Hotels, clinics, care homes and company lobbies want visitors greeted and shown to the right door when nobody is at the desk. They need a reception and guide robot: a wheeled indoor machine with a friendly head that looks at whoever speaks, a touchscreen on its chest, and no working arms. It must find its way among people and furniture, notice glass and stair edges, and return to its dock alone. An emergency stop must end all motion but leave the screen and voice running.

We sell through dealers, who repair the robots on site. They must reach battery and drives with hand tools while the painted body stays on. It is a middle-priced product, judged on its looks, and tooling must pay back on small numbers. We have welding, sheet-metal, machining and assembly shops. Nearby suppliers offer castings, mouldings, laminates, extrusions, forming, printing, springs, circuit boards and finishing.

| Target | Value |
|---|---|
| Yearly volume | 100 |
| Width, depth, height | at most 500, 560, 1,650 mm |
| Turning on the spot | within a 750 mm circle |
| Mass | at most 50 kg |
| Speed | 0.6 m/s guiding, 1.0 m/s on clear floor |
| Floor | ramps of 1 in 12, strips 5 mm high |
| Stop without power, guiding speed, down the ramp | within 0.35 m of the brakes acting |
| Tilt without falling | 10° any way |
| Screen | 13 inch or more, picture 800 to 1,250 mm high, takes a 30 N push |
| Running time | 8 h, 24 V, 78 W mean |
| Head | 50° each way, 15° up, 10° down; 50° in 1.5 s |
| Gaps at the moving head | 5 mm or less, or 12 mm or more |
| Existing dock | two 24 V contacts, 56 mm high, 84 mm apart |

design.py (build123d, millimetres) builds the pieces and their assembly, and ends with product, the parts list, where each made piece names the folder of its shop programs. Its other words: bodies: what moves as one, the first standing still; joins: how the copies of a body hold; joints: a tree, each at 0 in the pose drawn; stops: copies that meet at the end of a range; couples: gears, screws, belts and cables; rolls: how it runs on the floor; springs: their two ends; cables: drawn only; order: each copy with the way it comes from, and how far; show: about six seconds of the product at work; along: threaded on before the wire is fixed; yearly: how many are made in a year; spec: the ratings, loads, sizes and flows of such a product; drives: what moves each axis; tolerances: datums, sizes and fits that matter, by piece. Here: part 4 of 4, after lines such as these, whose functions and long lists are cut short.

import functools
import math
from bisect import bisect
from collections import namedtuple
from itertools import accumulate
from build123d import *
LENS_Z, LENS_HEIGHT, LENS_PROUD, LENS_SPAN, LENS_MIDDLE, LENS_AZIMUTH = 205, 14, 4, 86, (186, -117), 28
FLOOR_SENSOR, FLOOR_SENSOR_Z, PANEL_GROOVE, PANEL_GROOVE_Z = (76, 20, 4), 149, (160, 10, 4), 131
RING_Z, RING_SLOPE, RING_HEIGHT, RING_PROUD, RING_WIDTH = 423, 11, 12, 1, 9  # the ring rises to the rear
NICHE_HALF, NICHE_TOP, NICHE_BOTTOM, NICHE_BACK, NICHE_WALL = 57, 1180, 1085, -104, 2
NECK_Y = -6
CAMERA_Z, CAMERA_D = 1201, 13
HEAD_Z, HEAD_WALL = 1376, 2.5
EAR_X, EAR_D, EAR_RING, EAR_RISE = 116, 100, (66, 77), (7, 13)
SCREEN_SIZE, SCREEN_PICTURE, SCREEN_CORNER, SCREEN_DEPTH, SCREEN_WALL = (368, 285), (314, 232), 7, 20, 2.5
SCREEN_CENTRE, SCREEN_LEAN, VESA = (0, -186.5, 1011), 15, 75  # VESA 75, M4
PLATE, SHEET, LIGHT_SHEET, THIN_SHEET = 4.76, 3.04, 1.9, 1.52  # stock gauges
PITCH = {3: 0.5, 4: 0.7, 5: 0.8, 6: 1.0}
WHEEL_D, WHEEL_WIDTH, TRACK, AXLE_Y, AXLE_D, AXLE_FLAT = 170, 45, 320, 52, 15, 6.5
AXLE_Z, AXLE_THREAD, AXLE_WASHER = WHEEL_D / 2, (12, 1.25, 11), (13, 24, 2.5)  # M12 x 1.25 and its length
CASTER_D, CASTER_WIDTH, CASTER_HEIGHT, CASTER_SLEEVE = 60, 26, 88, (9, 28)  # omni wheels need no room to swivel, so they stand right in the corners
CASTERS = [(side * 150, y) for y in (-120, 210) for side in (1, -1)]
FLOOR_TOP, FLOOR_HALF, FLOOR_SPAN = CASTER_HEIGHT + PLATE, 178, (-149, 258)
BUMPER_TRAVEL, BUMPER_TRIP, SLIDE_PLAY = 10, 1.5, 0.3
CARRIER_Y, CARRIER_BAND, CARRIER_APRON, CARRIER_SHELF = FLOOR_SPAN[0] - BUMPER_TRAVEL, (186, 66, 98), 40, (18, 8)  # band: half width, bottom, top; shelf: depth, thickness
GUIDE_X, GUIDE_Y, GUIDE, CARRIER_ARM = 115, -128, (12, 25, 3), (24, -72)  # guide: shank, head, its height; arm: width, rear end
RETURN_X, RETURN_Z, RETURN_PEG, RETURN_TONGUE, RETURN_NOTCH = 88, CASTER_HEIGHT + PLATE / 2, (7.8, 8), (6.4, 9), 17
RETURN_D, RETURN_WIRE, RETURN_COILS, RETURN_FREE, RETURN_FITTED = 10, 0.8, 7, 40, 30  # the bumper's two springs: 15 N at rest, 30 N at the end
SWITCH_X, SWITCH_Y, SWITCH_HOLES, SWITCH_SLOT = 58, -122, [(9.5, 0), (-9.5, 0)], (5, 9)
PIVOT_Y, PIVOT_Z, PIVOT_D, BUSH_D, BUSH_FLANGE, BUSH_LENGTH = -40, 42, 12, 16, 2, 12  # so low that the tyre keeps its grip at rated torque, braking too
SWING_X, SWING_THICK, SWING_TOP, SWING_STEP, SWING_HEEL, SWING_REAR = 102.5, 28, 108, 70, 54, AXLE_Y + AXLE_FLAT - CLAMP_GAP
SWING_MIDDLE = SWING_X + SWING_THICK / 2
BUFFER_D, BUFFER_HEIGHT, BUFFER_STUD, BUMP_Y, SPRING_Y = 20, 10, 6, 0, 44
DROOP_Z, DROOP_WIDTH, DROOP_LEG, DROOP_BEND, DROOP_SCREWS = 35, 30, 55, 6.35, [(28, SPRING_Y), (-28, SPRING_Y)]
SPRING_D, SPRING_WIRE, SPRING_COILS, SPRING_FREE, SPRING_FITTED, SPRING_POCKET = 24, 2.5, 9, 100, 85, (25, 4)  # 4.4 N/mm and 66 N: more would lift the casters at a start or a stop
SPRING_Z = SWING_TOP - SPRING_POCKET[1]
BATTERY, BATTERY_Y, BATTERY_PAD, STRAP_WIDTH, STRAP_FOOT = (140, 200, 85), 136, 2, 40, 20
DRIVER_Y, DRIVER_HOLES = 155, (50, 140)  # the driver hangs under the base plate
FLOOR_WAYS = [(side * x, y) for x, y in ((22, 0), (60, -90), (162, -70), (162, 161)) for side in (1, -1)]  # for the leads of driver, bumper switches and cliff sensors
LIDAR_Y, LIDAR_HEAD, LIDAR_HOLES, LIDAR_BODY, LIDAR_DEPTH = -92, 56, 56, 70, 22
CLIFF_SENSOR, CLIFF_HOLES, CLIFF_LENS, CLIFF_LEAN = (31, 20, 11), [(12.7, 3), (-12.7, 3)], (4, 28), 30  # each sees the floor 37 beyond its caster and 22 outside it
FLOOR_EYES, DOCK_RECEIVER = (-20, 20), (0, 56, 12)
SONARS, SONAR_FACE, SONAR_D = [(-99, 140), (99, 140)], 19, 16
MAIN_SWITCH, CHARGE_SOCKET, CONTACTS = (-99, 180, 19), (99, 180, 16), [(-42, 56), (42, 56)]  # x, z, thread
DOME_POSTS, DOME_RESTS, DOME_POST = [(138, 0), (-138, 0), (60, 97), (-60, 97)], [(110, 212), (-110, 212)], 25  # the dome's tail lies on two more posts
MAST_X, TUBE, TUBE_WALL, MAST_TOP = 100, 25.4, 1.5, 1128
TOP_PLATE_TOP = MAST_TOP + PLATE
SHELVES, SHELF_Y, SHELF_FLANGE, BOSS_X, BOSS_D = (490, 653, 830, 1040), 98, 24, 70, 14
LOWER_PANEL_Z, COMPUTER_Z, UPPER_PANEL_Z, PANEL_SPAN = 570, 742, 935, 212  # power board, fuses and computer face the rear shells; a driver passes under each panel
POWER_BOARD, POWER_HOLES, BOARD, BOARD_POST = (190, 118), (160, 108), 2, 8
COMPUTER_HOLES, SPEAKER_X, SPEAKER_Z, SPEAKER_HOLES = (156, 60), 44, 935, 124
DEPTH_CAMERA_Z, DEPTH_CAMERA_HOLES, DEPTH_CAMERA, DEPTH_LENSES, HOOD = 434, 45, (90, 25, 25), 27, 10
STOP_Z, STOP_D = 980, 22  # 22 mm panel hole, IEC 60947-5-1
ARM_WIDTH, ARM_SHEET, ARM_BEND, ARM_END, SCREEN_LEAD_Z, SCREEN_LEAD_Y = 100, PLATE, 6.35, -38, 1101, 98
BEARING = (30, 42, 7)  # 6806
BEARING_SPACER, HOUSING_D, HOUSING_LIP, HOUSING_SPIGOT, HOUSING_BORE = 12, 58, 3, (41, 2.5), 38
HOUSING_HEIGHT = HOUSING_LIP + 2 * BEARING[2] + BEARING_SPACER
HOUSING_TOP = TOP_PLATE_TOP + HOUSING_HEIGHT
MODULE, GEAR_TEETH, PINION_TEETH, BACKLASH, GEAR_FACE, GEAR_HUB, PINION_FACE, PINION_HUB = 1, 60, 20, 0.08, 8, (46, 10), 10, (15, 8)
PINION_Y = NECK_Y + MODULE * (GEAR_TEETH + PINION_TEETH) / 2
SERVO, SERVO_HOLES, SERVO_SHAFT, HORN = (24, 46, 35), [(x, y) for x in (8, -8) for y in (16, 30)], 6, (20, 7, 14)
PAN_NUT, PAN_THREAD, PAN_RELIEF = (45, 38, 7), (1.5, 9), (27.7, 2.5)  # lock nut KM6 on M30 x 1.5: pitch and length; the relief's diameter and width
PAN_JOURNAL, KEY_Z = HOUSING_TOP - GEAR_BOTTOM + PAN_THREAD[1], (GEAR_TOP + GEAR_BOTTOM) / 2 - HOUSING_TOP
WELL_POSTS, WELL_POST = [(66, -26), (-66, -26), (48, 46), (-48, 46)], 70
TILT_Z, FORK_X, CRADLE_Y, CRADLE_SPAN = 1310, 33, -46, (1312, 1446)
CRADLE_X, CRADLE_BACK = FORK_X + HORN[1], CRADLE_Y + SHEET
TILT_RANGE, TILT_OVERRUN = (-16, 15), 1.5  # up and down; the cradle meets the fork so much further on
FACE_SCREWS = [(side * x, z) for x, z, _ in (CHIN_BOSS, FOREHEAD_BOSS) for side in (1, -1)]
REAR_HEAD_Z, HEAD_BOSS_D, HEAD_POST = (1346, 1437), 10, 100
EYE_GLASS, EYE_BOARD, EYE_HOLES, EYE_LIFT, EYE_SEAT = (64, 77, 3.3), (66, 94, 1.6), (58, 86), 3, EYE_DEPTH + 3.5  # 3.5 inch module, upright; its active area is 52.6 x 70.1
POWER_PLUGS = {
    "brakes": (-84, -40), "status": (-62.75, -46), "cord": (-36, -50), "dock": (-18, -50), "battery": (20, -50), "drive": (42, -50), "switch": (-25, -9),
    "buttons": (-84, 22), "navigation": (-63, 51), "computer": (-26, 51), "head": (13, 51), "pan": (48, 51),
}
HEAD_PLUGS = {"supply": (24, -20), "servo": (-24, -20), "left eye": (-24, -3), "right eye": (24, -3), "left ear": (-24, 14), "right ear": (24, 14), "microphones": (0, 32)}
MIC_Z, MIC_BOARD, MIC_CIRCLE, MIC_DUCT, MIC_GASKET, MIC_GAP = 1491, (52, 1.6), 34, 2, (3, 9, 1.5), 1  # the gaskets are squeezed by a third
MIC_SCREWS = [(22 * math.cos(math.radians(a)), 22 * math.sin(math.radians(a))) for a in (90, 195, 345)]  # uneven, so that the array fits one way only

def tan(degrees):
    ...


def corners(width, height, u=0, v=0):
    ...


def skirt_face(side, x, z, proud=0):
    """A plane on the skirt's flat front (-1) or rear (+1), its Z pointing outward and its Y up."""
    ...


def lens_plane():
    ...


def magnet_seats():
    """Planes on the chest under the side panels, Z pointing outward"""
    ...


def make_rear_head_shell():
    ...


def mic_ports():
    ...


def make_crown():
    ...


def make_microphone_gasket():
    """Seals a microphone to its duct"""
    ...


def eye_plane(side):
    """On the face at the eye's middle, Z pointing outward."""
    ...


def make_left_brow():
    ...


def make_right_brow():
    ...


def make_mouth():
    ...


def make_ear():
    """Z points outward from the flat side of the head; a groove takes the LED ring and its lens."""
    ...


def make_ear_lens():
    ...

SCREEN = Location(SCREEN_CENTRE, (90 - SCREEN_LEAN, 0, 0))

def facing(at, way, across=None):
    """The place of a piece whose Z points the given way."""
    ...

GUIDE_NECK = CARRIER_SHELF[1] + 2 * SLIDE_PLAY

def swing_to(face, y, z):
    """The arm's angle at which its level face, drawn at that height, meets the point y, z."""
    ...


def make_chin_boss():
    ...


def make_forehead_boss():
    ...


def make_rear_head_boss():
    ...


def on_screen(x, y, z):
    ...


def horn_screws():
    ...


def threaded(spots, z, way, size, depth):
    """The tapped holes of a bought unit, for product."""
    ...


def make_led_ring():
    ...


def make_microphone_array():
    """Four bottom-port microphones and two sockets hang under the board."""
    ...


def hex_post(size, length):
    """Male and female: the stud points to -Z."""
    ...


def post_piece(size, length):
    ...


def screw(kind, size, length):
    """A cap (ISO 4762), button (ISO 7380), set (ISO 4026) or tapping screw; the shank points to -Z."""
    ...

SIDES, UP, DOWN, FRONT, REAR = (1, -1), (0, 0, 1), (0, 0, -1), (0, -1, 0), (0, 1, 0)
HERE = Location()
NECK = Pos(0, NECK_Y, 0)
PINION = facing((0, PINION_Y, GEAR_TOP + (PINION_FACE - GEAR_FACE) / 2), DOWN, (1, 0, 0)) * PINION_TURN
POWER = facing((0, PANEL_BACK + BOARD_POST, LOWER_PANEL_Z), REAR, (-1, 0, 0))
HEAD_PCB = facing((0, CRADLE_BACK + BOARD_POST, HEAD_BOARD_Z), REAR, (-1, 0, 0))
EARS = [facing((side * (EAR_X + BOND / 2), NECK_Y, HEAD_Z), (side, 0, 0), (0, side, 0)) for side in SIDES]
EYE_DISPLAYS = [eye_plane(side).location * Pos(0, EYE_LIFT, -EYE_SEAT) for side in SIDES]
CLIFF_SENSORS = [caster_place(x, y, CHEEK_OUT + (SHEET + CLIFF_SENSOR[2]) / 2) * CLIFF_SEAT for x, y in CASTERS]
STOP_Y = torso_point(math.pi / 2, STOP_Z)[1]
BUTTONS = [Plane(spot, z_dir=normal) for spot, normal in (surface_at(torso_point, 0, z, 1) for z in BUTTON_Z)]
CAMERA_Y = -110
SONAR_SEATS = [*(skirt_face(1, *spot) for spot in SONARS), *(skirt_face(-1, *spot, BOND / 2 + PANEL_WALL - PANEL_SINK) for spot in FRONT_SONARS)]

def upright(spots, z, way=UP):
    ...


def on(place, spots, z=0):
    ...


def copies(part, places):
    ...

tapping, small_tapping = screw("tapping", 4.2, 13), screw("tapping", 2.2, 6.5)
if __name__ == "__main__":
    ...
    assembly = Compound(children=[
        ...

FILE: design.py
        *copies(small_tapping, [spot for place in EYE_DISPLAYS for spot in on(place * Rot(180, 0, 0), corners(*EYE_HOLES), EYE_BOARD[2])]),  # Eye display screw
        HERE * make_left_brow(),  # Left brow-1
        HERE * make_right_brow(),  # Right brow-1
        HERE * make_mouth(),  # Mouth-1
        HERE * make_chin_boss(),  # Chin boss-1
        HERE * make_forehead_boss(),  # Forehead boss-1
        HERE * make_crown(),  # Crown-1
        *copies(make_microphone_gasket(), on(NECK, mic_ports(), MIC_Z)),  # Microphone gasket
        Pos(0, NECK_Y, MIC_Z) * make_microphone_array(),  # Microphone array-1
        *copies(small_tapping, [NECK * place for place in upright(MIC_SCREWS, MIC_Z - MIC_BOARD[1], DOWN)]),  # Microphone screw
        *copies(make_ear(), EARS),  # Ear
        *copies(make_led_ring(), EARS),  # Ear LED ring
        *copies(make_ear_lens(), EARS),  # Ear lens
        *copies(tapping, [facing((x, CRADLE_BACK, z), REAR) for x, z in FACE_SCREWS]),  # Face screw
        *copies(hex_post(4, HEAD_POST), [facing((0, CRADLE_BACK, z), REAR) for z in REAR_HEAD_Z]),  # Head post
        HERE * make_rear_head_shell(),  # Rear head shell-1
        HERE * make_rear_head_boss(),  # Rear head boss-1
        *copies(screw("cap", 4, 8), [facing((0, CRADLE_BACK + HEAD_POST + 3, z), REAR) for z in REAR_HEAD_Z]),  # Rear head screw
    ])


# ---------------------------------------------------------------- product
def made(material, finish, *names):
    return {name: {"folder": name.lower().replace(" ", "_"), "material": material, "finish": finish} for name in names}


def bought(what, *names):
    return {name: {"bought": what} for name in names}


def unit(what, finish, grams, threads=None, **more):
    return {"bought": what, "finish": finish, "grams": grams, **({"threads": threads} if threads else {}), **more}


def stud(size, length):
    return [{"male": True, "d": size, "pitch": PITCH[size], "from": [0, 0, 0], "to": [0, 0, -length]}]


def panel_thread(male, d):
    return [{"male": male, "d": d, "pitch": 1, "from": [0, 0, 0], "to": [0, 0, -12 if male else 3]}]


def each(name, *numbers):
    """Copies by number; one number gives all up to it."""
    return [f"{name}-{k}" for k in (range(1, numbers[0] + 1) if len(numbers) == 1 else numbers)]


def one(*names):
    return [f"{name}-1" for name in names]


def joined(kind, host, *others):
    return [[other, host, kind] for other in others]


def put(names, way, travel):
    return {"put": [names] if isinstance(names, str) else names, "from": list(way), "travel": travel}


def group(name, first, *steps):
    return {"group": name, "steps": [{"put": [first]}, *steps]}


def hinge(name, on_body, moves, at, axis, **more):
    return {"name": name, "type": "hinge", "on": on_body, "moves": moves, "at": list(at), "axis": list(axis), **more}


def lead(d, *spots, finish="black rubber"):
    """A cable through (x, y, z), or (x, y, z, body) where it lies on a body that moves."""
    points = [Vector(spot[:3]) for spot in spots]
    ways = [((here - before).normalized() if here != before else Vector()) + ((after - here).normalized() if here != after else Vector()) for before, here, after in zip([points[0], *points], points, [*points[1:], points[-1]])]
    return {"d": d, "finish": finish, "through": [[spot[3] if len(spot) > 3 else "frame", [round(v, 1) for v in point], [round(v, 2) for v in way.normalized()]] for spot, point, way in zip(spots, points, ways)]}


def from_power(plug, aside=0):
    """A lead's first two points: on its plug of the power board, and clear of the board's parts."""
    x, y = POWER_PLUGS[plug]
    return [tuple((POWER * Pos(x + aside, y, z)).position) for z in (BOARD, BOARD + 22)]


def from_head_board(plug, out=14):
    return [(*(HEAD_PCB * Pos(*HEAD_PLUGS[plug], z)).position, "head") for z in (BOARD, BOARD + out)]


def in_head(*spots):
    return [(*spot, "head") for spot in spots]


def down_the_mast(plug, lane, aside=0):
    x, _, z = from_power(plug)[0]
    x = min(x, 56) - aside
    return [*from_power(plug, aside), (x, 64, z - 22), (x, 67, SHELVES[0] - 30), ((x + lane) / 2, 40, 300), (lane, 26, 230), (lane, 25, 204)]


def up_the_mast(plug, aside=0):
    x, _, z = from_power(plug)[0]
    x = min(x, 52) - aside
    return [*from_power(plug, aside), (x, 64, z + 22), (x, 67, SHELVES[1] + 20)]


def through_the_neck(x, y):
    return [(x, NECK_Y + y, HOUSING_TOP - PAN_JOURNAL - 10), (x, NECK_Y + y, 1200, "neck"), (x, NECK_Y + y, 1294, "neck")]


def from_navigation(lane, row=-8):
    return [(lane, row, LOWER_PANEL_Z - 38), (lane, row, 250), (lane, row, 203)]


def from_computer(lane, row=-3):
    return [(lane, 30, COMPUTER_Z + 50), (lane, 28, COMPUTER_Z + 72), (lane, row + 2, SHELVES[2] + 18), (lane, row, UPPER_PANEL_Z - 50), (lane, row, UPPER_PANEL_Z + 50)]


def through_the_floor(x, y):
    return [(x, y, FLOOR_TOP + 30), (x, y, CASTER_HEIGHT - 4)]


def into(seat, depth):
    """A lead's last two points, behind a fitting that reaches so deep."""
    return [tuple(seat.offset(-depth - more).origin) for more in (10, 0)]


def to_cliff_sensor(k):
    """From above the base plate, down through the bush beside a caster, to the sensor's inner end."""
    (x, y), ends = FLOOR_WAYS[4 + k], [(CLIFF_SENSORS[k] * Pos(-CLIFF_SENSOR[0] / 2 - more, 15)).position for more in (14, 0)]
    return [(0.88 * x, y, FLOOR_TOP + 30), (x, y, FLOOR_TOP + 8), (x, y, CASTER_HEIGHT - 10), *map(tuple, ends)]


WHITE, BLACK, GREY, SILVER, POWDER = "#ecebe6 paint", "#16171a plastic", "#77797b paint", "aluminium", "#26282b paint"
LEFT, RIGHT = (1, 0, 0), (-1, 0, 0)
ARMS = [("left", 1, 1), ("right", 2, -1)]
HUB = "hub motor 6.5 inch, brushless 24 V 150 W, 6 N m rated, 15 N m peak, 4096-count encoder, with spring-applied brake of 3.5 N m, 7 W"
CASTER = "double omni wheel 60 x 26 with ball bearings and 6 mm sleeve, polyurethane rollers, 25 kg"
IDLER_BEARING = "flanged ball bearing F695-2RS 5 x 13 x 4, play C3"
PAN_SERVO = "bus servo 12 V, 0.4 N m rated, 1.2 N m stall, 12-bit absolute encoder, with 6 mm D-shaft"
TILT_UNIT = "bus servo 12 V, 1.6 N m rated, 4.9 N m stall, 12-bit absolute encoder, with 20 mm horn"
DISPLAY = "touch display 15 inch 4:3, 12 V 10 W, VESA 75"
TORSO_BOSSES = [f"{height} {shell} boss" for shell in ("waist", "chest", "rear waist", "back") for height in ("Lower", "Upper")]
TONGUES = [f"{side} {shell} tongue" for shell in ("waist", "chest") for side in ("Left", "Right")]
REAR_WALL = tuple(skirt_face(1, 0, 0).z_dir)
INSIDE_REAR = tuple(-v for v in REAR_WALL)
SCREEN_WAY = tuple(Plane(SCREEN).z_dir)
SCREEN_BACK = tuple(-v for v in SCREEN_WAY)
SWING_ENDS = [swing_to(SWING_HEEL, SPRING_Y + BUFFER_D / 2, DROOP_Z + BUFFER_HEIGHT), swing_to(SWING_STEP, BUMP_Y + BUFFER_D / 2, CASTER_HEIGHT - BUFFER_HEIGHT)]

product = {
    "name": "Reception service robot with chest touchscreen",
    "yearly": 100,
    "pieces": {
        **made("ABS", WHITE, "Skirt", "Bumper", "Battery hatch", "Dome", "Front waist shell", "Rear waist shell", "Chest shell", "Back shell", "Screen housing", "Face shell", "Rear head shell"),
        **made("ABS", BLACK, "Lower sensor panel", "Slot floor", "Dome floor"),
        **made("PA12", WHITE, "Niche", "Left arm panel", "Right arm panel", "Window surround", "Left eye bezel", "Right eye bezel", "Neck shroud"),
        **made("PA12", "white plastic", *TORSO_BOSSES, *TONGUES, "Chin boss", "Forehead boss", "Rear head boss"),
        **made("PA12", BLACK, "Belt trim", "Centre trim", "Left side trim", "Right side trim", "Shoulder trim", "Collar well"),
        **made("PA12", "#16171a paint", "Upper sensor panel", "Bumper carrier"),
        **made("PA12", "#b9babb paint", "Waist ring", "Collar"),
        **made("PA12", GREY, "Crown", "Left brow", "Right brow", "Mouth"),
        **made("PA12", "#747a88 paint", "Ear"),
        **made("PA12", "#6aa6c8 paint", "Left arm frame", "Right arm frame"),
        **made("resin", "#7ff3ee plastic", "Left corner lens", "Right corner lens"),
        **made("resin", "#f2f8ff plastic", "Ear lens"),
        **made("acrylic", "dark blue clear", "Eye window"),
        **made("acrylic", "#8b8c89 plastic", "Depth camera window"),  # infrared-pass sheet
        **made("mild steel S235", POWDER, "Base plate", "Inner caster cheek", "Outer caster cheek", "Left chassis wall", "Right chassis wall", "Deck", "Mast foot", "Upright", "Shelf", "Lower panel", "Upper panel", "Camera plate", "Top plate"),
        **made("steel DC01", "zinc steel", "Battery tray", "Battery strap", "Bearing cap", "Neck fork", "Magnet plate"),
        **made("mild steel S235", "zinc steel", "Hatch rail", "Droop stop", "Axle clamp"),
        **made("aluminium 5052-H32", SILVER, "Head cradle", "Neck sleeve"),
        **made("aluminium 5052-H32", WHITE, "Screen arm"),
        **made("aluminium 6061-T6", SILVER, "Swing arm", "Pivot block", "Pan housing", "Pan shaft", "Inner spacer", "Outer spacer", "Strap keeper", "Bumper guide"),
        **made("steel C45", "steel", "Cross shaft"),
        **made("steel C45", "blackened steel", "Pan gear"),
        **made("spring steel", "blackened steel", "Wheel spring", "Bumper spring"),
        **made("acetal (POM)", "white plastic", "Spring seat"),
        **made("brass C360", "brass", "Pan pinion"),
        **made("brass C360", "nickel", "Dock contact"),
        **made("foam", "black foam", "Battery pad", "Camera hood", "Microphone gasket"),
        **made("FR4", "green", "Power board", "Head board"),
        "Hub motor stator": unit(HUB, "steel", 1950, [{"male": True, "d": AXLE_THREAD[0], "pitch": AXLE_THREAD[1], "from": [0, 0, 0], "to": [0, 0, -AXLE_THREAD[2]]}]),
        "Hub motor wheel": unit(HUB, "black rubber", 1400),
        "Caster sleeve": unit(CASTER, "steel", 12),
        "Caster wheel": unit(CASTER, "grey rubber", 95),
        "Pivot bush": unit("flanged sintered bronze bush 12 x 16 x 14", "bronze", 11),
        "Rubber buffer": unit("rubber buffer 20 x 10 with M6 stud", "black rubber", 9, stud(6, BUFFER_STUD)),
        "Shaft washer": unit("washer ISO 7093 6.4 x 18 x 1.6", "zinc steel", 3),
        "Contact lug": unit("ring terminal M4, 16 mm washer type", "tin", 2),
        "Contact lock washer": unit("conical spring washer DIN 6796 M4", "zinc steel", 0.4),
        "Contact pin": unit("spring pin ISO 8752 3 x 6", "stainless steel", 0.2),
        "Gear key": unit("parallel key DIN 6885 A 4 x 4 x 12", "steel", 1.4),
        "Pan shaft nut, thread lock": unit("lock nut KM6, M30 x 1.5", "blackened steel", 43, [{"male": False, "d": BEARING[0], "pitch": PAN_THREAD[0], "from": [0, 0, 0], "to": [0, 0, PAN_NUT[2]]}]),
        "Battery": unit("lithium-ion battery 24 V 35 Ah with protection board, thermistor and CAN fuel gauge", "#2b5fa8 plastic", 4800),
        "Motor driver": unit("dual servo driver for hub motors, 24 V, 2 x 15 A, CAN", "black paint", 430),
        "Navigation controller": unit("navigation controller 12 V 10 W with IMU, CAN, sonar, cliff, bumper, lamp and analogue ports", "aluminium", 420),
        "Interaction computer": unit("Android computer 12 V 12 W with Wi-Fi, RS-485 and 2 x 5 W amplifier", "black plastic", 300),
        "Lidar": unit("2D lidar scanner 12 V 2 W, 25 m", "black plastic", 170),
        "Depth camera": unit("infrared depth camera, USB 5 V 2 W", GREY, 75, threaded([(side * DEPTH_CAMERA_HOLES / 2, 0) for side in SIDES], 0, 1, 3, 6)),
        "Collar camera": unit("barrel camera 13 mm, USB 5 V 0.5 W", "black plastic", 8),
        "Ultrasonic sensor": unit("ultrasonic sensor 40 kHz in rubber sleeve, 16 mm hole", "black rubber", 9, material="rubber EPDM"),
        "Floor sensor": unit("time-of-flight floor and cliff sensor 5 V 0.5 W, field 70 x 50 degrees, aimed 20 degrees down", "#0c0d10 plastic", 15),
        "Cliff sensor": unit("infrared cliff sensor 5 V 0.1 W, 20 to 150 mm", "black plastic", 12),
        "Dock receiver": unit("infrared dock beacon receiver 5 V, two channels, in rubber sleeve, 12 mm hole", "black rubber", 5, material="rubber EPDM"),
        "Cable bush": unit("nylon snap bush for a 19 mm hole", "black plastic", 1),
        "Edge guard": unit("self-adhesive edge guard strip, cut to length", "black rubber", 8, material="rubber EPDM"),
        "Bumper switch": unit("slotted optical sensor 5 V 0.1 W, 5 mm slot, on while its beam is clear", "black plastic", 3),
        "Left LED strip": unit("flexible RGB LED strip 5 V 0.4 W, lead at left", "white plastic", 2),
        "Right LED strip": unit("flexible RGB LED strip 5 V 0.4 W, lead at right", "white plastic", 2),
        "Main switch": unit("latching push switch 19 mm, 36 V 10 A", "stainless steel", 22, panel_thread(True, MAIN_SWITCH[2])),
        "Switch nut": unit("panel nut M19 x 1", "nickel", 4, panel_thread(False, MAIN_SWITCH[2])),
        "Charge socket": unit("charge socket GX16, 2 poles, 7 A", "nickel", 14, panel_thread(True, CHARGE_SOCKET[2])),
        "Socket nut": unit("panel nut M16 x 1", "nickel", 3, panel_thread(False, CHARGE_SOCKET[2])),
        "Emergency stop button": unit("emergency stop button 22 mm, latching, normally closed, 36 V 3 A", "red plastic", 45, panel_thread(True, STOP_D)),
        "Stop button nut": unit("panel nut M22 x 1", "black plastic", 2, panel_thread(False, STOP_D)),
        **{name: unit("momentary push switch 19 mm, normally open, 36 V 3 A", "stainless steel", 20, panel_thread(True, MAIN_SWITCH[2])) for name in ("Reset button", "Brake release button")},
        "Button nut": unit("panel nut M19 x 1", "nickel", 4, panel_thread(False, MAIN_SWITCH[2])),
        "Speaker": unit("boxed speaker 4 ohm 5 W", "black plastic", 190),
        "Display": unit(DISPLAY, "#5f78c4 plastic", 1250, threaded(corners(VESA, VESA), SCREEN_WALL - SCREEN_DEPTH, 1, 4, 9)),
        "Touch glass": unit(DISPLAY, BLACK, 350),
        "Pan servo case": unit(PAN_SERVO, "black plastic", 52, threaded(SERVO_HOLES, 0, -1, 3, 7)),
        "Pan servo output": unit(PAN_SERVO, "steel", 8),
        "Tilt servo case": unit(TILT_UNIT, "black plastic", 68, threaded(SERVO_HOLES, 0, -1, 3, 7)),
        "Tilt servo horn": unit(TILT_UNIT, "aluminium", 7, threaded(horn_screws(), HORN[1], -1, 3, 6)),
        "Eye display": unit("serial LCD module 3.5 inch, 320 x 240, 5 V 0.7 W", "#1e2c66 plastic", 58),
        "Ear LED ring": unit("LED ring 76 mm, 5 V 0.5 W", "white plastic", 6),
        "Microphone array": unit("four-microphone array, USB audio and I2C, 5 V 0.5 W", "green plastic", 12),
        "Pan bearing outer ring": unit("ball bearing 6806-2RS 30 x 42 x 7", "steel", 15),
        "Pan bearing inner ring": unit("ball bearing 6806-2RS 30 x 42 x 7", "steel", 11),
        "Idler bearing outer ring": unit(IDLER_BEARING, "steel", 2),
        "Idler bearing inner ring": unit(IDLER_BEARING, "steel", 1),
        "Idler screw, thread lock": unit("precision shoulder screw 5 x 10, M4", "steel", 4, stud(4, 6)),
        "Dome post": post_piece(4, DOME_POST),
        "Well post": post_piece(4, WELL_POST),
        "Head post": post_piece(4, HEAD_POST),
        "Power board post": post_piece(3, BOARD_POST),
        "Head board post": post_piece(3, BOARD_POST),
        **bought("CLINCH M6", "Wall nut"),
        **bought("CLINCH M4", "Shelf nut", "Cradle nut"),
        **bought("CLINCH M5", "Screen arm nut"),
        **bought("MAGNET 10x3", "Panel magnet"),
        **bought("ISO2338 4x16", "Stop pin"),
        **bought("ISO2338 6x16", "Mast dowel"),
        **bought("ISO7380 M3x6", "Power board screw", "Head board screw", "Camera screw", "Computer screw", "Speaker screw", "Bumper switch screw"),
        **bought("ISO7380 M3x8", "Pan servo screw, thread lock", "Tilt servo screw, thread lock", "Horn screw, thread lock"),
        **bought("ISO7380 M3x14", "Cliff sensor screw"),
        **bought("ISO7380 M4x6", "Driver screw, thread lock"),
        **bought("ISO7380 M4x8", "Skirt screw", "Well screw", "Contact screw"),
        **bought("ISO7380 M4x10", "Hatch screw"),
        **bought("ISO7380 M4x12", "Dome screw"),
        **bought("ISO7380 M4x14", "VESA screw"),
        **bought("ISO7380 M5x8", "Strap screw, thread lock"),
        **bought("ISO7380 M5x10", "Keeper screw, thread lock", "Droop stop screw, thread lock"),
        **bought("ISO7380 M5x16", "Seat screw", "Guide screw, thread lock"),
        **bought("ISO7380 M6x12", "Shaft screw, thread lock", "Deck screw, thread lock"),
        **bought("ISO4762 M3x25", "Lidar screw"),
        **bought("ISO4762 M4x8", "Rear shell screw", "Rear head screw"),
        **bought("ISO4762 M4x12", "Neck screw, thread lock"),
        **bought("ISO4762 M4x35", "Housing screw, thread lock"),
        **bought("ISO4762 M5x12", "Screen arm screw, thread lock"),
        **bought("ISO4762 M5x16", "Block screw, thread lock"),
        **bought("ISO4762 M5x20", "Axle clamp screw, thread lock"),
        **bought("ISO4762 M6x20", "Mast bolt, thread lock"),
        **bought("ISO4762 M6x45", "Caster bolt"),
        **bought("ISO4026 M3x5", "Pinion set screw, thread lock"),
        **bought("ISO4026 M6x12", "Block set screw, thread lock"),
        **bought("ISO7040 M6", "Caster nut"),
        **bought("ISO4035 M12x1.25", "Axle nut, thread lock"),
        **bought("ISO7089 M5", "Droop stop washer"),
        **bought("ISO7089 M8", "Contact washer"),
        **bought("ISO7089 M12", "Axle washer"),
        **bought("DIN137 M8", "Contact wave washer"),
        **bought("TAPPING 2.2x6.5", "Eye display screw", "Microphone screw"),
        **bought("TAPPING 4.2x13", "Front shell screw", "Face screw"),
    },
    "bodies": {
        "frame": one("Base plate"),
        **{f"{name} swing arm": [
            *(f"{piece}-{k}" for piece in ("Swing arm", "Hub motor stator", "Axle clamp", "Axle washer", "Axle nut, thread lock")),
            *each("Pivot bush", 2 * k - 1, 2 * k), *each("Axle clamp screw, thread lock", 2 * k - 1, 2 * k),
        ] for name, k, _ in ARMS},
        **{f"{name} wheel": [f"Hub motor wheel-{k}"] for name, k, _ in ARMS},
        **{f"caster wheel {k}": [f"Caster wheel-{k}"] for k in range(1, 5)},
        "bumper": one("Bumper carrier", "Bumper"),
        "pinion": one("Pan servo output", "Pan pinion", "Pinion set screw, thread lock"),
        "neck": [
            *one("Pan shaft", "Stop pin", "Pan gear", "Gear key", "Pan shaft nut, thread lock", "Neck sleeve", "Neck shroud", "Neck fork", "Tilt servo case", "Idler bearing inner ring", "Idler screw, thread lock"),
            *each("Pan bearing inner ring", 2), *each("Inner spacer", 2), *each("Cable bush", 3, 4), *each("Neck screw, thread lock", 4), *each("Tilt servo screw, thread lock", 4),
        ],
        "head": [
            *one("Head cradle", "Tilt servo horn", "Idler bearing outer ring", "Head board", "Face shell", "Rear head shell", "Left eye bezel", "Right eye bezel", "Left brow", "Right brow", "Mouth", "Crown", "Microphone array", "Chin boss", "Forehead boss", "Rear head boss"),
            *(copy for name in ("Eye window", "Eye display", "Ear", "Ear LED ring", "Ear lens", "Cradle nut", "Head post", "Rear head screw") for copy in each(name, 2)),
            *(copy for name in ("Horn screw, thread lock", "Head board post", "Head board screw", "Face screw", "Microphone gasket") for copy in each(name, 4)),
            *each("Eye display screw", 8), *each("Microphone screw", 3),
        ],
    },
    "joins": [
        # chassis and mast: MIG fillets and stitches, in a jig
        *joined("weld", "Base plate-1", *one("Left chassis wall", "Right chassis wall"), *each("Inner caster cheek", 4), *each("Outer caster cheek", 4)),
        *(join for tube in each("Upright", 2) for join in joined("weld", tube, *one("Mast foot", "Upper panel", "Top plate"), *each("Lower panel", 2), *each("Shelf", 4))),
        *joined("weld", "Shelf-1", "Camera plate-1"),
        *joined("press", "Left chassis wall-1", *each("Wall nut", 1, 3, 5, 7)),
        *joined("press", "Right chassis wall-1", *each("Wall nut", 2, 4, 6, 8)),
        *(join for k in range(1, 5) for join in joined("press", f"Shelf-{k}", *each("Shelf nut", 2 * k - 1, 2 * k))),
        *(join for _, k, _ in ARMS for join in joined("press", f"Swing arm-{k}", *each("Pivot bush", 2 * k - 1, 2 * k))),
        *([f"Contact pin-{k}", f"Dock contact-{k}", "press"] for k in (1, 2)),
        *joined("press", "Skirt-1", *each("Ultrasonic sensor", 4), "Dock receiver-1"),
        *joined("press", "Deck-1", *each("Mast dowel", 2)),
        *joined("press", "Screen arm-1", *each("Screen arm nut", 4)),
        *joined("press", "Pan shaft-1", "Stop pin-1"),
        *joined("press", "Head cradle-1", "Idler bearing outer ring-1", *each("Cradle nut", 2)),
        *joined("press", "Top plate-1", *each("Cable bush", 2)),
        *joined("press", "Pan shaft-1", *each("Cable bush", 3, 4)),
        *joined("press", "Base plate-1", *each("Cable bush", *range(5, 13))),
        *joined("glue", "Mast foot-1", "Edge guard-1"),
        *joined("glue", "Skirt-1", *each("Hatch rail", 2)),
        *joined("glue", "Battery strap-1", "Battery pad-1"),
        *joined("glue", "Depth camera-1", "Camera hood-1"),
        *joined("glue", "Skirt-1", *one("Lower sensor panel", "Floor sensor", "Slot floor", "Left LED strip", "Right LED strip", "Left corner lens", "Right corner lens")),
        *joined("glue", "Bumper carrier-1", "Bumper-1"),
        *joined("glue", "Neck sleeve-1", "Neck shroud-1"),
        *joined("glue", "Dome-1", *one("Dome floor", "Upper sensor panel", "Waist ring")),
        *joined("glue", "Front waist shell-1", *one(*TORSO_BOSSES[:2], *TONGUES[:2], "Left side trim", "Right side trim", "Depth camera window", "Window surround", "Belt trim", "Centre trim")),
        *joined("glue", "Chest shell-1", *one(*TORSO_BOSSES[2:4], *TONGUES[2:]), *each("Shoulder trim", 2), *each("Magnet plate", 4), "Niche-1"),
        *(join for name, k, _ in ARMS for join in joined("glue", f"{name.capitalize()} arm panel-1", f"{name.capitalize()} arm frame-1", *each("Panel magnet", 2 * k - 1, 2 * k))),
        *([f"Panel magnet-{k}", f"Magnet plate-{k}", "magnet"] for k in range(1, 5)),
        *joined("glue", "Rear waist shell-1", *one(*TORSO_BOSSES[4:6])),
        *joined("glue", "Back shell-1", *one(*TORSO_BOSSES[6:])),
        *joined("glue", "Collar-1", *one("Collar well", "Collar camera")),
        *joined("glue", "Face shell-1", *one("Left eye bezel", "Right eye bezel", "Left brow", "Right brow", "Mouth", "Crown", "Chin boss", "Forehead boss"), *each("Ear", 2)),
        *(join for name, k, _ in ARMS for join in joined("glue", f"{name.capitalize()} eye bezel-1", f"Eye window-{k}") + joined("glue", f"Ear-{k}", f"Ear LED ring-{k}", f"Ear lens-{k}")),
        *joined("glue", "Crown-1", *each("Microphone gasket", 4)),
        *joined("glue", "Rear head shell-1", "Rear head boss-1"),
    ],
    "joints": [
        *(hinge(f"{name} suspension", "frame", f"{name} swing arm", (side * SWING_MIDDLE, PIVOT_Y, PIVOT_Z), LEFT, range=SWING_ENDS) for name, _, side in ARMS),
        *(hinge(f"{name} wheel", f"{name} swing arm", f"{name} wheel", (side * TRACK / 2, AXLE_Y, AXLE_Z), LEFT) for name, _, side in ARMS),
        *(hinge(f"caster roll {k}", "frame", f"caster wheel {k}", (x, y, CASTER_D / 2), LEFT) for k, (x, y) in enumerate(CASTERS, 1)),
        {"name": "bumper", "type": "slide", "on": "frame", "moves": "bumper", "at": [0, GUIDE_Y, CASTER_HEIGHT - GUIDE_NECK / 2], "axis": list(REAR), "range": [0, BUMPER_TRAVEL]},
        hinge("head pan", "frame", "neck", (0, NECK_Y, HOUSING_TOP - HOUSING_HEIGHT / 2), UP, range=[-60, 60]),  # the stop pin meets a housing screw at 65, where the servo finds its zero
        hinge("pan pinion", "frame", "pinion", (0, PINION_Y, TOP_PLATE_TOP), UP),
        hinge("head tilt", "neck", "head", (0, NECK_Y, TILT_Z), LEFT, range=list(TILT_RANGE)),
    ],
    "stops": [
        *({"joint": f"{name} suspension", "at": end, "between": [f"Swing arm-{k}", f"Rubber buffer-{k + 2 * n}"]} for name, k, _ in ARMS for n, end in enumerate(SWING_ENDS)),
        {"joint": "bumper", "at": 0, "between": one("Bumper carrier", "Bumper guide")},
        {"joint": "bumper", "at": BUMPER_TRAVEL, "between": one("Bumper carrier", "Base plate")},
    ],
    "couples": [{"follows": "pan pinion", "drive": "head pan", "ratio": -GEAR_TEETH / PINION_TEETH, "between": ["Pan pinion-1", "Pan gear-1"]}],
    "springs": [
        *({"copy": f"Wheel spring-{k}", "from": [f"{name} swing arm", [side * SWING_MIDDLE, SPRING_Y, SPRING_Z]], "to": ["frame", [side * SWING_MIDDLE, SPRING_Y, SPRING_Z + SPRING_FITTED]]} for name, k, side in ARMS),
        *({"copy": f"Bumper spring-{k}", "from": ["bumper", [side * RETURN_X, CARRIER_Y, RETURN_Z]], "to": ["frame", [side * RETURN_X, CARRIER_Y + RETURN_FITTED, RETURN_Z]]} for _, k, side in ARMS),
    ],
    "drives": [
        *({"joint": f"{name} wheel", "by": [f"Hub motor stator-{k}", f"Hub motor wheel-{k}"], "rated": 4, "peak": 10, "speed": 674, "brake": True} for name, k, _ in ARMS),
        {"joint": "head pan", "by": ["Pan servo case-1", "Pan servo output-1"], "rated": 1, "peak": 3, "speed": 60, "brake": False},
        {"joint": "head tilt", "by": ["Tilt servo case-1", "Tilt servo horn-1"], "rated": 1.5, "peak": 4, "speed": 40, "brake": False},
    ],
    "rolls": {"along": list(FRONT), "wheels": [*([f"{name} wheel", f"Hub motor wheel-{k}"] for name, k, _ in ARMS), *([f"caster roll {k}", f"Caster wheel-{k}"] for k in range(1, 5))]},
    # Rails. 24 V: battery, 25 A fuse. Through relays K1 and K2 in series to the motor driver (15 A peak) and both hub motors, whose leads
    #   carry phases, brake, Hall and encoder lines. Before it closes K2, the controller charges the driver for a second through relay K4, a resettable
    #   fuse of 0.3 A and 10 ohms. With both relays open the driver is dead; the cord holds both open, and the controller opens them on the dock.
    #   Socket and dock contacts each have a lead and a diode of their own, and a 7.5 A fuse: neither battery nor cord feeds the contacts.
    # 12 V, four rails of 5 A, power board. Behind a 5 A fuse and the main switch: navigation controller (1.5 A), with lidar, sonars, floor and cliff
    #   sensors, depth camera, dock receiver, bumper switches, fuel gauge and corner lights on its ports; interaction computer (3 A), with display,
    #   collar camera, speakers and head board. Behind K1 and a 5 A fuse: tilt servo (4.2 A stalled); pan servo (1.4 A stalled).
    # 5 V, 1 A, head board: its controller, eye displays, ear rings and microphones. Board and microphones each have a USB lead to the computer.
    # Stop: the button drops the self-holding relay K3, and with it K1, K2, K4 and the brake coils (0.6 A). All four drives stay dead until the button is
    #   released and the reset button is then pressed. The status lead to the navigation controller carries the
    #   controller's precharge and enable, and shows it the latch, both chargers and the driver's voltage, by which it finds a short or a welded contact.
    # Speed: 0.7 m/s as a guide, 1.0 m/s only with 2 m free ahead, 0.1 m/s within 0.4 m of anything, 0.2 m/s in reverse (21 mm to stop at an edge).
    #   The bumper halts it from 0.1 m/s within 6.5 of its 10 mm, and leaves it reverse only. It speeds up by 0.5 m/s2 at most.
    # Plugs: battery and drives XT60, cord and dock XT30, each pair of opposite gender; main switch JST NV 2, tilt servo NV 3; 12 V outlets VH 2, all
    #   with one pin-out, head supply VH 3; brakes, buttons and status XH 2, 5 and 7. No lead fits a socket of another voltage or polarity.
    "tolerances": {
        # both spacers have one length, so that the pan shaft's nut doesn't clamp through the balls
        **{name: {"datums": [[x, 0, 0]], "features": [{"at": [x, 0, BEARING_SPACER], "place": 0.02}]} for name, x in (("Inner spacer", BEARING[0] / 2 + 1), ("Outer spacer", HOUSING_BORE / 2 + 1))},
        "Head cradle": {"features": [{"at": [-CRADLE_X - SHEET / 2, NECK_Y, TILT_Z], "size": "H6"}]},
    },

    "cables": [
        lead(6, *down_the_mast("battery", -28), (-31, 40, 191), (-42, 80, 188), (-56, 215, 188), (-54, 253, 178), (-46, 265, 152), (-40, 254, 130), (-38, BATTERY_Y + BATTERY[1] / 2, 125), finish="red rubber"),
        lead(3, *from_navigation(40, 3), (42, 14, 188), (46, 80, 185), (48, 215, 186), (48, 248, 178), (46, 258, 152), (42, 250, 130), (40, BATTERY_Y + BATTERY[1] / 2, 125)),
        lead(6, *down_the_mast("drive", -38), (-34, 18, 178), *through_the_floor(-22, 3), (-22, 11, 68), (-22, 32, 63), (-22, DRIVER_Y - 63, 68), finish="red rubber"),
        lead(3, *down_the_mast("brakes", 39), (34, 18, 178), *through_the_floor(22, 4), (22, 12, 72), (22, 32, 68), (22, DRIVER_Y - 63, 68)),
        lead(4, *from_navigation(19, 3), *through_the_floor(19, -2), (17, 6, 68), (12, 30, 64), (10, DRIVER_Y - 63, 68)),
        *(lead(5, (side * 45, 122, 70), (side * 60, 113, 70), (side * 66, 94, 70), (side * 67, 71, 74), (side * 77, 55, 83), (side * (SWING_X - AXLE_THREAD[2]), AXLE_Y, AXLE_Z, f"{name} swing arm")) for name, _, side in ARMS),
        lead(4, *down_the_mast("switch", -16), (-18, 40, 196), (-40, 90, 197), (-66, 180, 195), (MAIN_SWITCH[0] + 4, 222, MAIN_SWITCH[1] + 1), (MAIN_SWITCH[0], 243.5, MAIN_SWITCH[1] - 1)),
        lead(4, *down_the_mast("cord", 29), (31, 42, 195), (40, 100, 198), (64, 185, 199), (CHARGE_SOCKET[0] - 4, 230, CHARGE_SOCKET[1] + 4), (CHARGE_SOCKET[0], 253.5, CHARGE_SOCKET[1] + 2)),
        *(lead(3, *down_the_mast("dock", 17 + 2 * side, -2 * side), (22 + 2 * side, 42, 192), (58 + 2 * side, 100, 192), (79 + 2 * side, 170, 184), (82 + 2 * side, 245, 150), (83 + 2 * side, 263, 102), (76 + 2 * side, 263, 70 - 2 * side), (x + 16, 262, z + 14 - 6 * side), (x + 6, 269, z)) for side, (x, z) in zip((-1, 1), CONTACTS)),
        lead(4, *from_power("status"), (59, 58, 504), (56, 45, 478), (54, 10, 474), (54, -8, 498), (54, -8, LOWER_PANEL_Z - 38)),
        *(lead(3, *from_navigation(side * 10, 3), (side * 14, -6, 176), (side * 46, -50, 150), *through_the_floor(*way), (side * 62, -102, 76), (side * (SWITCH_X + 4.5), SWITCH_Y + 3, 82)) for side, way in zip(SIDES, FLOOR_WAYS[2:])),
        lead(4, *from_navigation(5), (5, -20, 193), (5, -40, 192), (5, LIDAR_Y + 35, 194)),
        *(lead(2.5, *from_navigation(side * 27), (side * 45, -30, 192), (side * 90, -74, 194), (side * 140, -95, 199), (side * 168, LENS_MIDDLE[1] + 9, LENS_Z - 1), (side * (LENS_MIDDLE[0] + 5), LENS_MIDDLE[1] - 3, LENS_Z)) for side in SIDES),
        *(lead(3, *from_navigation(side * 38), (side * 50, 0, 186), (side * 80, 35, 176), (side * 84, 160, 165), (side * SONARS[1][0], 225, SONARS[1][1] + 1), (side * SONARS[1][0], 254.5, SONARS[1][1])) for side in SIDES),
        *(lead(3, *from_navigation(side * 16), (side * 22, -16, 184), (side * 50, -50, 168), (side * 95, -85, 153), (side * 122, -110, 148), *into(seat, 18)) for side, seat in zip((-1, 1), SONAR_SEATS[2:])),
        lead(3, *from_navigation(-5), (-10, -18, 180), (-42, -50, 158), (-42, -98, 150), *into(skirt_face(-1, FLOOR_EYES[0], FLOOR_SENSOR_Z), 16)),
        *(lead(3, *from_navigation(side * 33, -14), (side * 36, -17, 178), (side * 62, -46, 138), (side * 98, -68, 126), *to_cliff_sensor(k)) for k, side in enumerate(SIDES)),
        *(lead(3, *from_navigation(side * 28, 3), (side * 34, 4, 172), (side * 76, 22, 140), (side * 88, 70, 130), (side * 89, 150, 128), (side * 102, 170, 126), *to_cliff_sensor(k)) for k, side in enumerate(SIDES, 2)),
        lead(3, *from_navigation(-19, 3), *through_the_floor(-19, -3), (-18, 2, 62), (-10, 30, 52), (0, 90, 51), (0, 220, 51), *into(skirt_face(1, *DOCK_RECEIVER[:2]), 18)),
        lead(4, *from_power("navigation"), (58, 58, LOWER_PANEL_Z + 69), (52, 42, LOWER_PANEL_Z + 96), (49, 5, LOWER_PANEL_Z + 94), (48, -8, LOWER_PANEL_Z + 70), (48, -8, LOWER_PANEL_Z + 38)),
        lead(4, (0, -18, LOWER_PANEL_Z - 38), (0, -22, 475), (0, -48, DEPTH_CAMERA_Z + 5), (0, -80, DEPTH_CAMERA_Z), (0, -SHELF_Y - LIGHT_SHEET, DEPTH_CAMERA_Z)),
        lead(5, (28, -6, LOWER_PANEL_Z + 38), (30, -2, 640), (38, 24, 667), (40, 30, COMPUTER_Z - 50), finish="blue rubber"),
        lead(4, *from_power("computer"), (26, 59, 640), (26, 46, 661), (26, 32, 676), (26, 30, COMPUTER_Z - 50)),
        lead(4, *up_the_mast("buttons", 4), (14, 64, 790), (-4, 64, 870), (-2, 66, 950), (0, 88, STOP_Z - 2), (0, STOP_Y - 42, STOP_Z), finish="yellow rubber"),
        *(lead(3, *up_the_mast("buttons", -lane), (18 + lane, 64, 790), (lane, 66, 855), (lane, 82, seat.origin.Z - 14), *into(seat, 28)) for lane, seat in zip((0, 4), BUTTONS)),
        *(lead(2.5, (side * SPEAKER_X, 36, COMPUTER_Z + 50), (side * SPEAKER_X, 40, 820), (side * SPEAKER_X, 56, 855), (side * SPEAKER_X, 60, SPEAKER_Z - 54)) for side in SIDES),
        lead(6, *from_computer(20), (20, -6, 1030), (12, -40, 1085), (0, -80, SCREEN_LEAD_Z), (0, NICHE_BACK, SCREEN_LEAD_Z), tuple(on_screen(0, SCREEN_LEAD_Y, -SCREEN_DEPTH - 12)), tuple(on_screen(0, SCREEN_LEAD_Y, SCREEN_WALL - SCREEN_DEPTH))),
        lead(3, *from_computer(55), (56, 2, 1050), (60, 10, 1112), (60, 10, 1144), (42, 28, 1156), (24, 42, 1156), (SERVO[0] / 2, 44, 1156)),
        lead(3, *up_the_mast("pan"), (-52, 60, 790), (-60, 6, 842), (-61, -3, 885), (-60, 0, 1040), (-58, 13, 1112), (-58, 13, 1144), (-42, 28, 1156), (-24, 42, 1156), (-SERVO[0] / 2, 44, 1156)),
        lead(3, *from_computer(-55), (-56, 2, 1050), (-61, 8, 1112), (-61, 8, 1144), (-48, -25, 1170), (-12, -62, 1189), (0, -80, 1197), (0, CAMERA_Y + 20, CAMERA_Z - 3)),
        lead(4, *up_the_mast("head"), (-14, 60, 790), (-15, -10, 845), (-16, -32, 900), (-16, -34, 1000), (-8, -18, 1060), *through_the_neck(-3.6, -4), (-14, -6, 1322, "neck"), *in_head((-23, 8, 1348), (-24, 0, 1366)), *from_head_board("supply")[::-1]),
        lead(3, *from_computer(-22), (-16, -5, 1050), *through_the_neck(-5.6, 0), (-10, 4, 1322, "neck"), *in_head((-11, 18, 1350), (-5, 4, 1364), (0, -16, 1365), (0, CRADLE_BACK + BOARD_POST + BOARD, 1365))),
        lead(3, *from_computer(-8, 4), (-7, 3, 1050), *through_the_neck(-4, 4), (-9, 12, 1318, "neck"), *in_head((-16, 30, 1352), (-16, 28, 1440), (-12, NECK_Y + 4, 1472), (-12, NECK_Y, MIC_Z - 5))),
        lead(3, *from_head_board("servo"), *in_head((24, 10, 1364), (22, 38, 1344)), (20, 46, 1322, "neck"), (18, 40, TILT_Z + 1, "neck"), (18, NECK_Y + 36, TILT_Z, "neck")),
        *(lead(3, *from_head_board(f"{name} eye"), *in_head((side * 38, -8, 1386), (side * 54, -22, 1384), (side * 47, -60, 1376), tuple((EYE_DISPLAYS[k - 1] * Pos(0, 0, -EYE_BOARD[2] - 6)).position))) for name, k, side in ARMS),
        *(lead(2.5, *from_head_board(f"{name} ear"), *in_head((side * 40, -2, 1400), (side * 75, NECK_Y, 1355), (side * 100, NECK_Y, HEAD_Z - sum(EAR_RING) / 4), (side * (EAR_X + 2), NECK_Y, HEAD_Z - sum(EAR_RING) / 4))) for name, _, side in ARMS),
        lead(3, *from_head_board("microphones"), *in_head((10, -6, 1432), (12, -4, 1460), (12, NECK_Y, MIC_Z - 5))),
    ],
    "order": [
        {"put": one("Base plate")},
        *(step for name, k, _ in ARMS for step in (group(f"{name} wall", f"{name.capitalize()} chassis wall-1", put(each("Wall nut", *range(k, 9, 2)), DOWN, 10)), put(f"@{name} wall", UP, 20))),
        put(each("Inner caster cheek", 4) + each("Outer caster cheek", 4), DOWN, 10),
        *(put([f"Caster sleeve-{k}", f"Caster wheel-{k}"], DOWN, 60) for k in range(1, 5)),
        *(step for k, (x, _) in enumerate(CASTERS, 1) for out, inward in [(LEFT, RIGHT) if x > 0 else (RIGHT, LEFT)] for step in (
            put(f"Caster bolt-{k}", inward, 50), put(f"Caster nut-{k}", out, 14), put(f"Cliff sensor-{k}", out, 14), put(each("Cliff sensor screw", 2 * k - 1, 2 * k), out, 16),
        )),
        put(each("Bumper switch", 2), DOWN, 15), put(each("Bumper switch screw", 4), DOWN, 15),
        put(each("Rubber buffer", 3, 4), DOWN, 10), put(each("Cable bush", *range(5, 13)), UP, 12),
        put("Battery tray-1", UP, 130), put("Strap keeper-1", UP, 10), put("Keeper screw, thread lock-1", UP, 12),
        group("deck", "Deck-1", put(each("Spring seat", 2), DOWN, 10), put(each("Seat screw", 2), UP, 18), put(each("Mast dowel", 2), UP, 10)),
        put("@deck", UP, 45), put(each("Deck screw, thread lock", 4), UP, 14),
        group("skirt", "Skirt-1",
              put("Lower sensor panel-1", FRONT, 10),
              put([*each("Ultrasonic sensor", 3, 4), "Floor sensor-1"], tuple(SONAR_SEATS[-1].z_dir), 24),
              put(each("Ultrasonic sensor", 2), REAR_WALL, 24), put(each("Hatch rail", 2), INSIDE_REAR, 30),
              *(put(f"{name.capitalize()} {piece}-1", (side * lens_plane().z_dir.X, lens_plane().z_dir.Y, 0), 30) for name, _, side in ARMS for piece in ("LED strip", "corner lens")),
              put(one("Main switch", "Charge socket"), REAR_WALL, 32), put(one("Switch nut", "Socket nut"), INSIDE_REAR, 30),
              *(step for k in (1, 2) for step in (group(f"contact {k}", f"Dock contact-{k}", put(f"Contact pin-{k}", INSIDE_REAR, 10)), put(f"@contact {k}", REAR_WALL, 10))),
              *(put(each(f"Contact {part}", 2), INSIDE_REAR, 12) for part in ("washer", "wave washer", "lug", "lock washer", "screw"))),
        put("@skirt", UP, 220), put(each("Skirt screw", 6), UP, 10), put("Slot floor-1", UP, 30), put(each("Dome post", 6), UP, 10), put("Dock receiver-1", REAR_WALL, 24),
        group("bumper", "Bumper-1", put("Bumper carrier-1", REAR, 120)),
        put(each("Bumper spring", 2), FRONT, 35), put("@bumper", FRONT, 120), put(each("Bumper guide", 2), DOWN, 80), put(each("Guide screw, thread lock", 2), DOWN, 80),
        # from below, as in service
        put("Lidar-1", DOWN, 235), put(each("Lidar screw", 4), DOWN, 210),
        put("Motor driver-1", DOWN, 90), put(each("Driver screw, thread lock", 4), DOWN, 10),
        group("axle", "Cross shaft-1",
              *(step for name, k, side in ARMS for step in (
                  put(f"Pivot block-{k}", (side, 0, 0), 60),
                  group(f"{name} drive", f"Swing arm-{k}",
                        put(f"Pivot bush-{2 * k - 1}", LEFT, 16), put(f"Pivot bush-{2 * k}", RIGHT, 16),
                        put([f"Hub motor stator-{k}", f"Hub motor wheel-{k}"], (side, 0, 0), 45), put(f"Axle washer-{k}", (-side, 0, 0), 14), put(f"Axle nut, thread lock-{k}", (-side, 0, 0), 12),
                        put(f"Axle clamp-{k}", REAR, 90), put(each("Axle clamp screw, thread lock", 2 * k - 1, 2 * k), REAR, 100)),
                  put(f"@{name} drive", (side, 0, 0), 40), put(f"Shaft washer-{k}", (side, 0, 0), 60), put(f"Shaft screw, thread lock-{k}", (side, 0, 0), 65),
              )),
              put(each("Block set screw, thread lock", 2), REAR, 14), put(each("Wheel spring", 2), UP, 90)),
        put("@axle", DOWN, 190), put(each("Block screw, thread lock", 4), DOWN, 20),
        group("droop stop", "Droop stop-1", put(each("Rubber buffer", 2), UP, 10)),
        put("@droop stop", DOWN, 90), put(each("Droop stop washer", 2), DOWN, 12), put(each("Droop stop screw, thread lock", 2), DOWN, 12),
        group("pack", "Battery strap-1", put("Battery pad-1", DOWN, 95), put("Battery-1", DOWN, 95)),
        put("@pack", REAR, 260), put("Strap screw, thread lock-1", UP, 10), put("Battery hatch-1", REAR_WALL, 10), put(each("Hatch screw", 4), REAR_WALL, 12),
        group("dome", "Dome-1", put("Dome floor-1", DOWN, 20), put("Upper sensor panel-1", FRONT, 30), put("Waist ring-1", UP, 20)),
        put("@dome", UP, 30), put(each("Dome screw", 4), UP, 14),
        group("mast", "Mast foot-1",
              put(each("Upright", 2), UP, 10),
              *(step for k, z in enumerate(SHELVES, 1) for step in (group(f"shelf {k}", f"Shelf-{k}", put(each("Shelf nut", 2 * k - 1, 2 * k), FRONT, 10)), put(f"@shelf {k}", UP, MAST_TOP + 30 - z))),
              put("Top plate-1", UP, 10), put([*each("Lower panel", 2), "Upper panel-1"], REAR, 100), put("Camera plate-1", FRONT, 10),
              put("Edge guard-1", UP, 15), put(each("Cable bush", 2), UP, 12),
              put("Navigation controller-1", FRONT, 120), put(each("Computer screw", 4), FRONT, 10), put("Interaction computer-1", REAR, 100), put(each("Computer screw", 5, 6, 7, 8), REAR, 10),
              put(each("Power board post", 4), REAR, 10), put("Power board-1", REAR, 80), put(each("Power board screw", 4), REAR, 8),
              put(each("Speaker", 2), REAR, 100), put(each("Speaker screw", 4), REAR, 10), put("Depth camera-1", FRONT, 10), put(each("Camera screw", 2), REAR, 10),
              put("Pan housing-1", UP, 10), put(one("Pan bearing outer ring", "Pan bearing inner ring"), UP, 32), put(one("Outer spacer", "Inner spacer"), UP, 25),
              put(["Pan bearing outer ring-2", "Pan bearing inner ring-2"], UP, 12), put("Bearing cap-1", UP, 5), put(each("Housing screw, thread lock", 4), UP, 40),
              put("Pan shaft-1", UP, 75), put("Stop pin-1", FRONT, 20),
              put("Inner spacer-2", DOWN, 45), put("Gear key-1", LEFT, 10), put("Pan gear-1", DOWN, 32), put("Pan shaft nut, thread lock-1", DOWN, 12), put("Cable bush-3", DOWN, 12),
              put(one("Pan servo case", "Pan servo output"), UP, 40), put(each("Pan servo screw, thread lock", 4), DOWN, 10), put("Pan pinion-1", DOWN, 24),
              put("Pinion set screw, thread lock-1", tuple(Plane(PINION).x_dir), 8), put(each("Well post", 4), UP, 10)),
        put("@mast", UP, 270), put(each("Mast bolt, thread lock", 4), UP, 940),
        put(one(*TORSO_BOSSES[:4], "Camera hood"), FRONT, 20), put(each("Front shell screw", 8), REAR, 15),
        group("front waist", "Front waist shell-1", put("Left waist tongue-1", RIGHT, 40), put("Right waist tongue-1", LEFT, 40)),
        put("@front waist", FRONT, 170),
        group("chest", "Chest shell-1", put("Left chest tongue-1", RIGHT, 50), put("Right chest tongue-1", LEFT, 50), put("Niche-1", FRONT, 40),
              *(put(f"Magnet plate-{k}", tuple(-seat.z_dir), 10) for k, seat in enumerate(magnet_seats(), 1))),
        put("@chest", FRONT, 170),
        group("collar", "Collar-1", put("Collar well-1", DOWN, 80), put("Collar camera-1", FRONT, 25)),
        put("@collar", UP, 110), put(each("Well screw", 4), UP, 10),
        group("screen", "Screen arm-1", put(each("Screen arm nut", 4), UP, 10), put("Screen housing-1", SCREEN_WAY, 10), put(one("Display", "Touch glass"), SCREEN_WAY, 25), put(each("VESA screw", 4), SCREEN_BACK, 16)),
        put("@screen", FRONT, 120), put(each("Screen arm screw, thread lock", 4), DOWN, 14),
        put(one(*TORSO_BOSSES[4:]), REAR, 20), put(each("Rear shell screw", 8), REAR, 60),
        group("back", "Back shell-1", put("Emergency stop button-1", REAR, 45), put("Stop button nut-1", FRONT, 45),
              *(step for k, (name, seat) in enumerate(zip(one("Reset button", "Brake release button"), BUTTONS), 1) for step in (put(name, tuple(seat.z_dir), 32), put(f"Button nut-{k}", tuple(-seat.z_dir), 30)))),
        put("@back", REAR, 160), put("Rear waist shell-1", (0, 1, tan(RING_SLOPE)), 160),
        put("Depth camera window-1", FRONT, 30), put("Window surround-1", FRONT, 30), put("Belt trim-1", FRONT, 170), put("Centre trim-1", FRONT, 30),
        *(step for name, k, side in ARMS for step in (
            put(f"{name.capitalize()} side trim-1", (side, 0, 0), 40),
            group(f"{name} side panel", f"{name.capitalize()} arm panel-1", put(f"{name.capitalize()} arm frame-1", (side, 0, 0), 50), put(each("Panel magnet", 2 * k - 1, 2 * k), (-side, 0, 0), 30)),
            put(f"@{name} side panel", (side, 0, 0), 40),
        )),
        put(each("Shoulder trim", 2), UP, 10),
        put("Neck sleeve-1", UP, 95), put("Neck shroud-1", UP, 45), put("Neck fork-1", UP, 10), put(each("Neck screw, thread lock", 4), UP, 14), put("Cable bush-4", UP, 12),
        {"put": one("Tilt servo case", "Tilt servo horn"), "path": [[-9, 0, 0], [0, 0, 40]]}, put(each("Tilt servo screw, thread lock", 4), LEFT, 10),
        group("cradle", "Head cradle-1", put(each("Cradle nut", 2), FRONT, 10), put(one("Idler bearing outer ring", "Idler bearing inner ring"), RIGHT, 8),
              put(one("Chin boss", "Forehead boss"), FRONT, 10), put(each("Face screw", 4), REAR, 15)),
        {"put": ["@cradle"], "path": [[2, 0, 0], [0, 0, 55]]}, put(each("Horn screw, thread lock", 4), LEFT, 10), put("Idler screw, thread lock-1", RIGHT, 18),
        put(each("Head board post", 4), REAR, 10), put("Head board-1", REAR, 60), put(each("Head board screw", 4), REAR, 8),
        group("face", "Face shell-1",
              put(one("Left brow", "Right brow", "Mouth"), REAR, 120), put("Crown-1", REAR, 100), put(one("Left eye bezel", "Right eye bezel"), REAR, 120),
              put(each("Microphone gasket", 4), DOWN, 10), put("Microphone array-1", DOWN, 10), put(each("Microphone screw", 3), DOWN, 10),
              *(step for _, k, side in ARMS for step in (
                  put(f"Eye window-{k}", tuple(eye_plane(side).z_dir), 20), put(f"Eye display-{k}", tuple(-eye_plane(side).z_dir), 15),
                  put(each("Eye display screw", *range(4 * k - 3, 4 * k + 1)), tuple(-eye_plane(side).z_dir), 8),
                  put(f"Ear-{k}", (side, 0, 0), 10), put(f"Ear LED ring-{k}", (side, 0, 0), 12), put(f"Ear lens-{k}", (side, 0, 0), 10),
              ))),
        put("@face", FRONT, 180), put(each("Head post", 2), REAR, 10),
        put("Rear head boss-1", REAR, 40), put(each("Rear head screw", 2), REAR, 60), put("Rear head shell-1", REAR, 130),
    ],
    "show": [
        {"move": {"roll": 500}, "seconds": 1.5},
        {"move": {"head pan": -55, "head tilt": -15}, "seconds": 1},
        {"move": {"head pan": 55}, "seconds": 1.8},
        {"move": {"head pan": 0, "head tilt": 14}, "seconds": 1},
        {"light": True, "move": {"head tilt": 0, "roll": 320}, "seconds": 1.5},
    ],
    "spec": {
        "grams": 40000,
        "size": [None, None, 1500],
        "volts": 24,
        "watts": 78,  # electronics 46, brakes 14, relays 2, drives and head 16: 85% of the 840 Wh pack lasts 9 hours
        "run_hours": 8,
        "loads": [{"on": "Display-1", "newtons": 30, "way": list(SCREEN_BACK)}],
    },
}
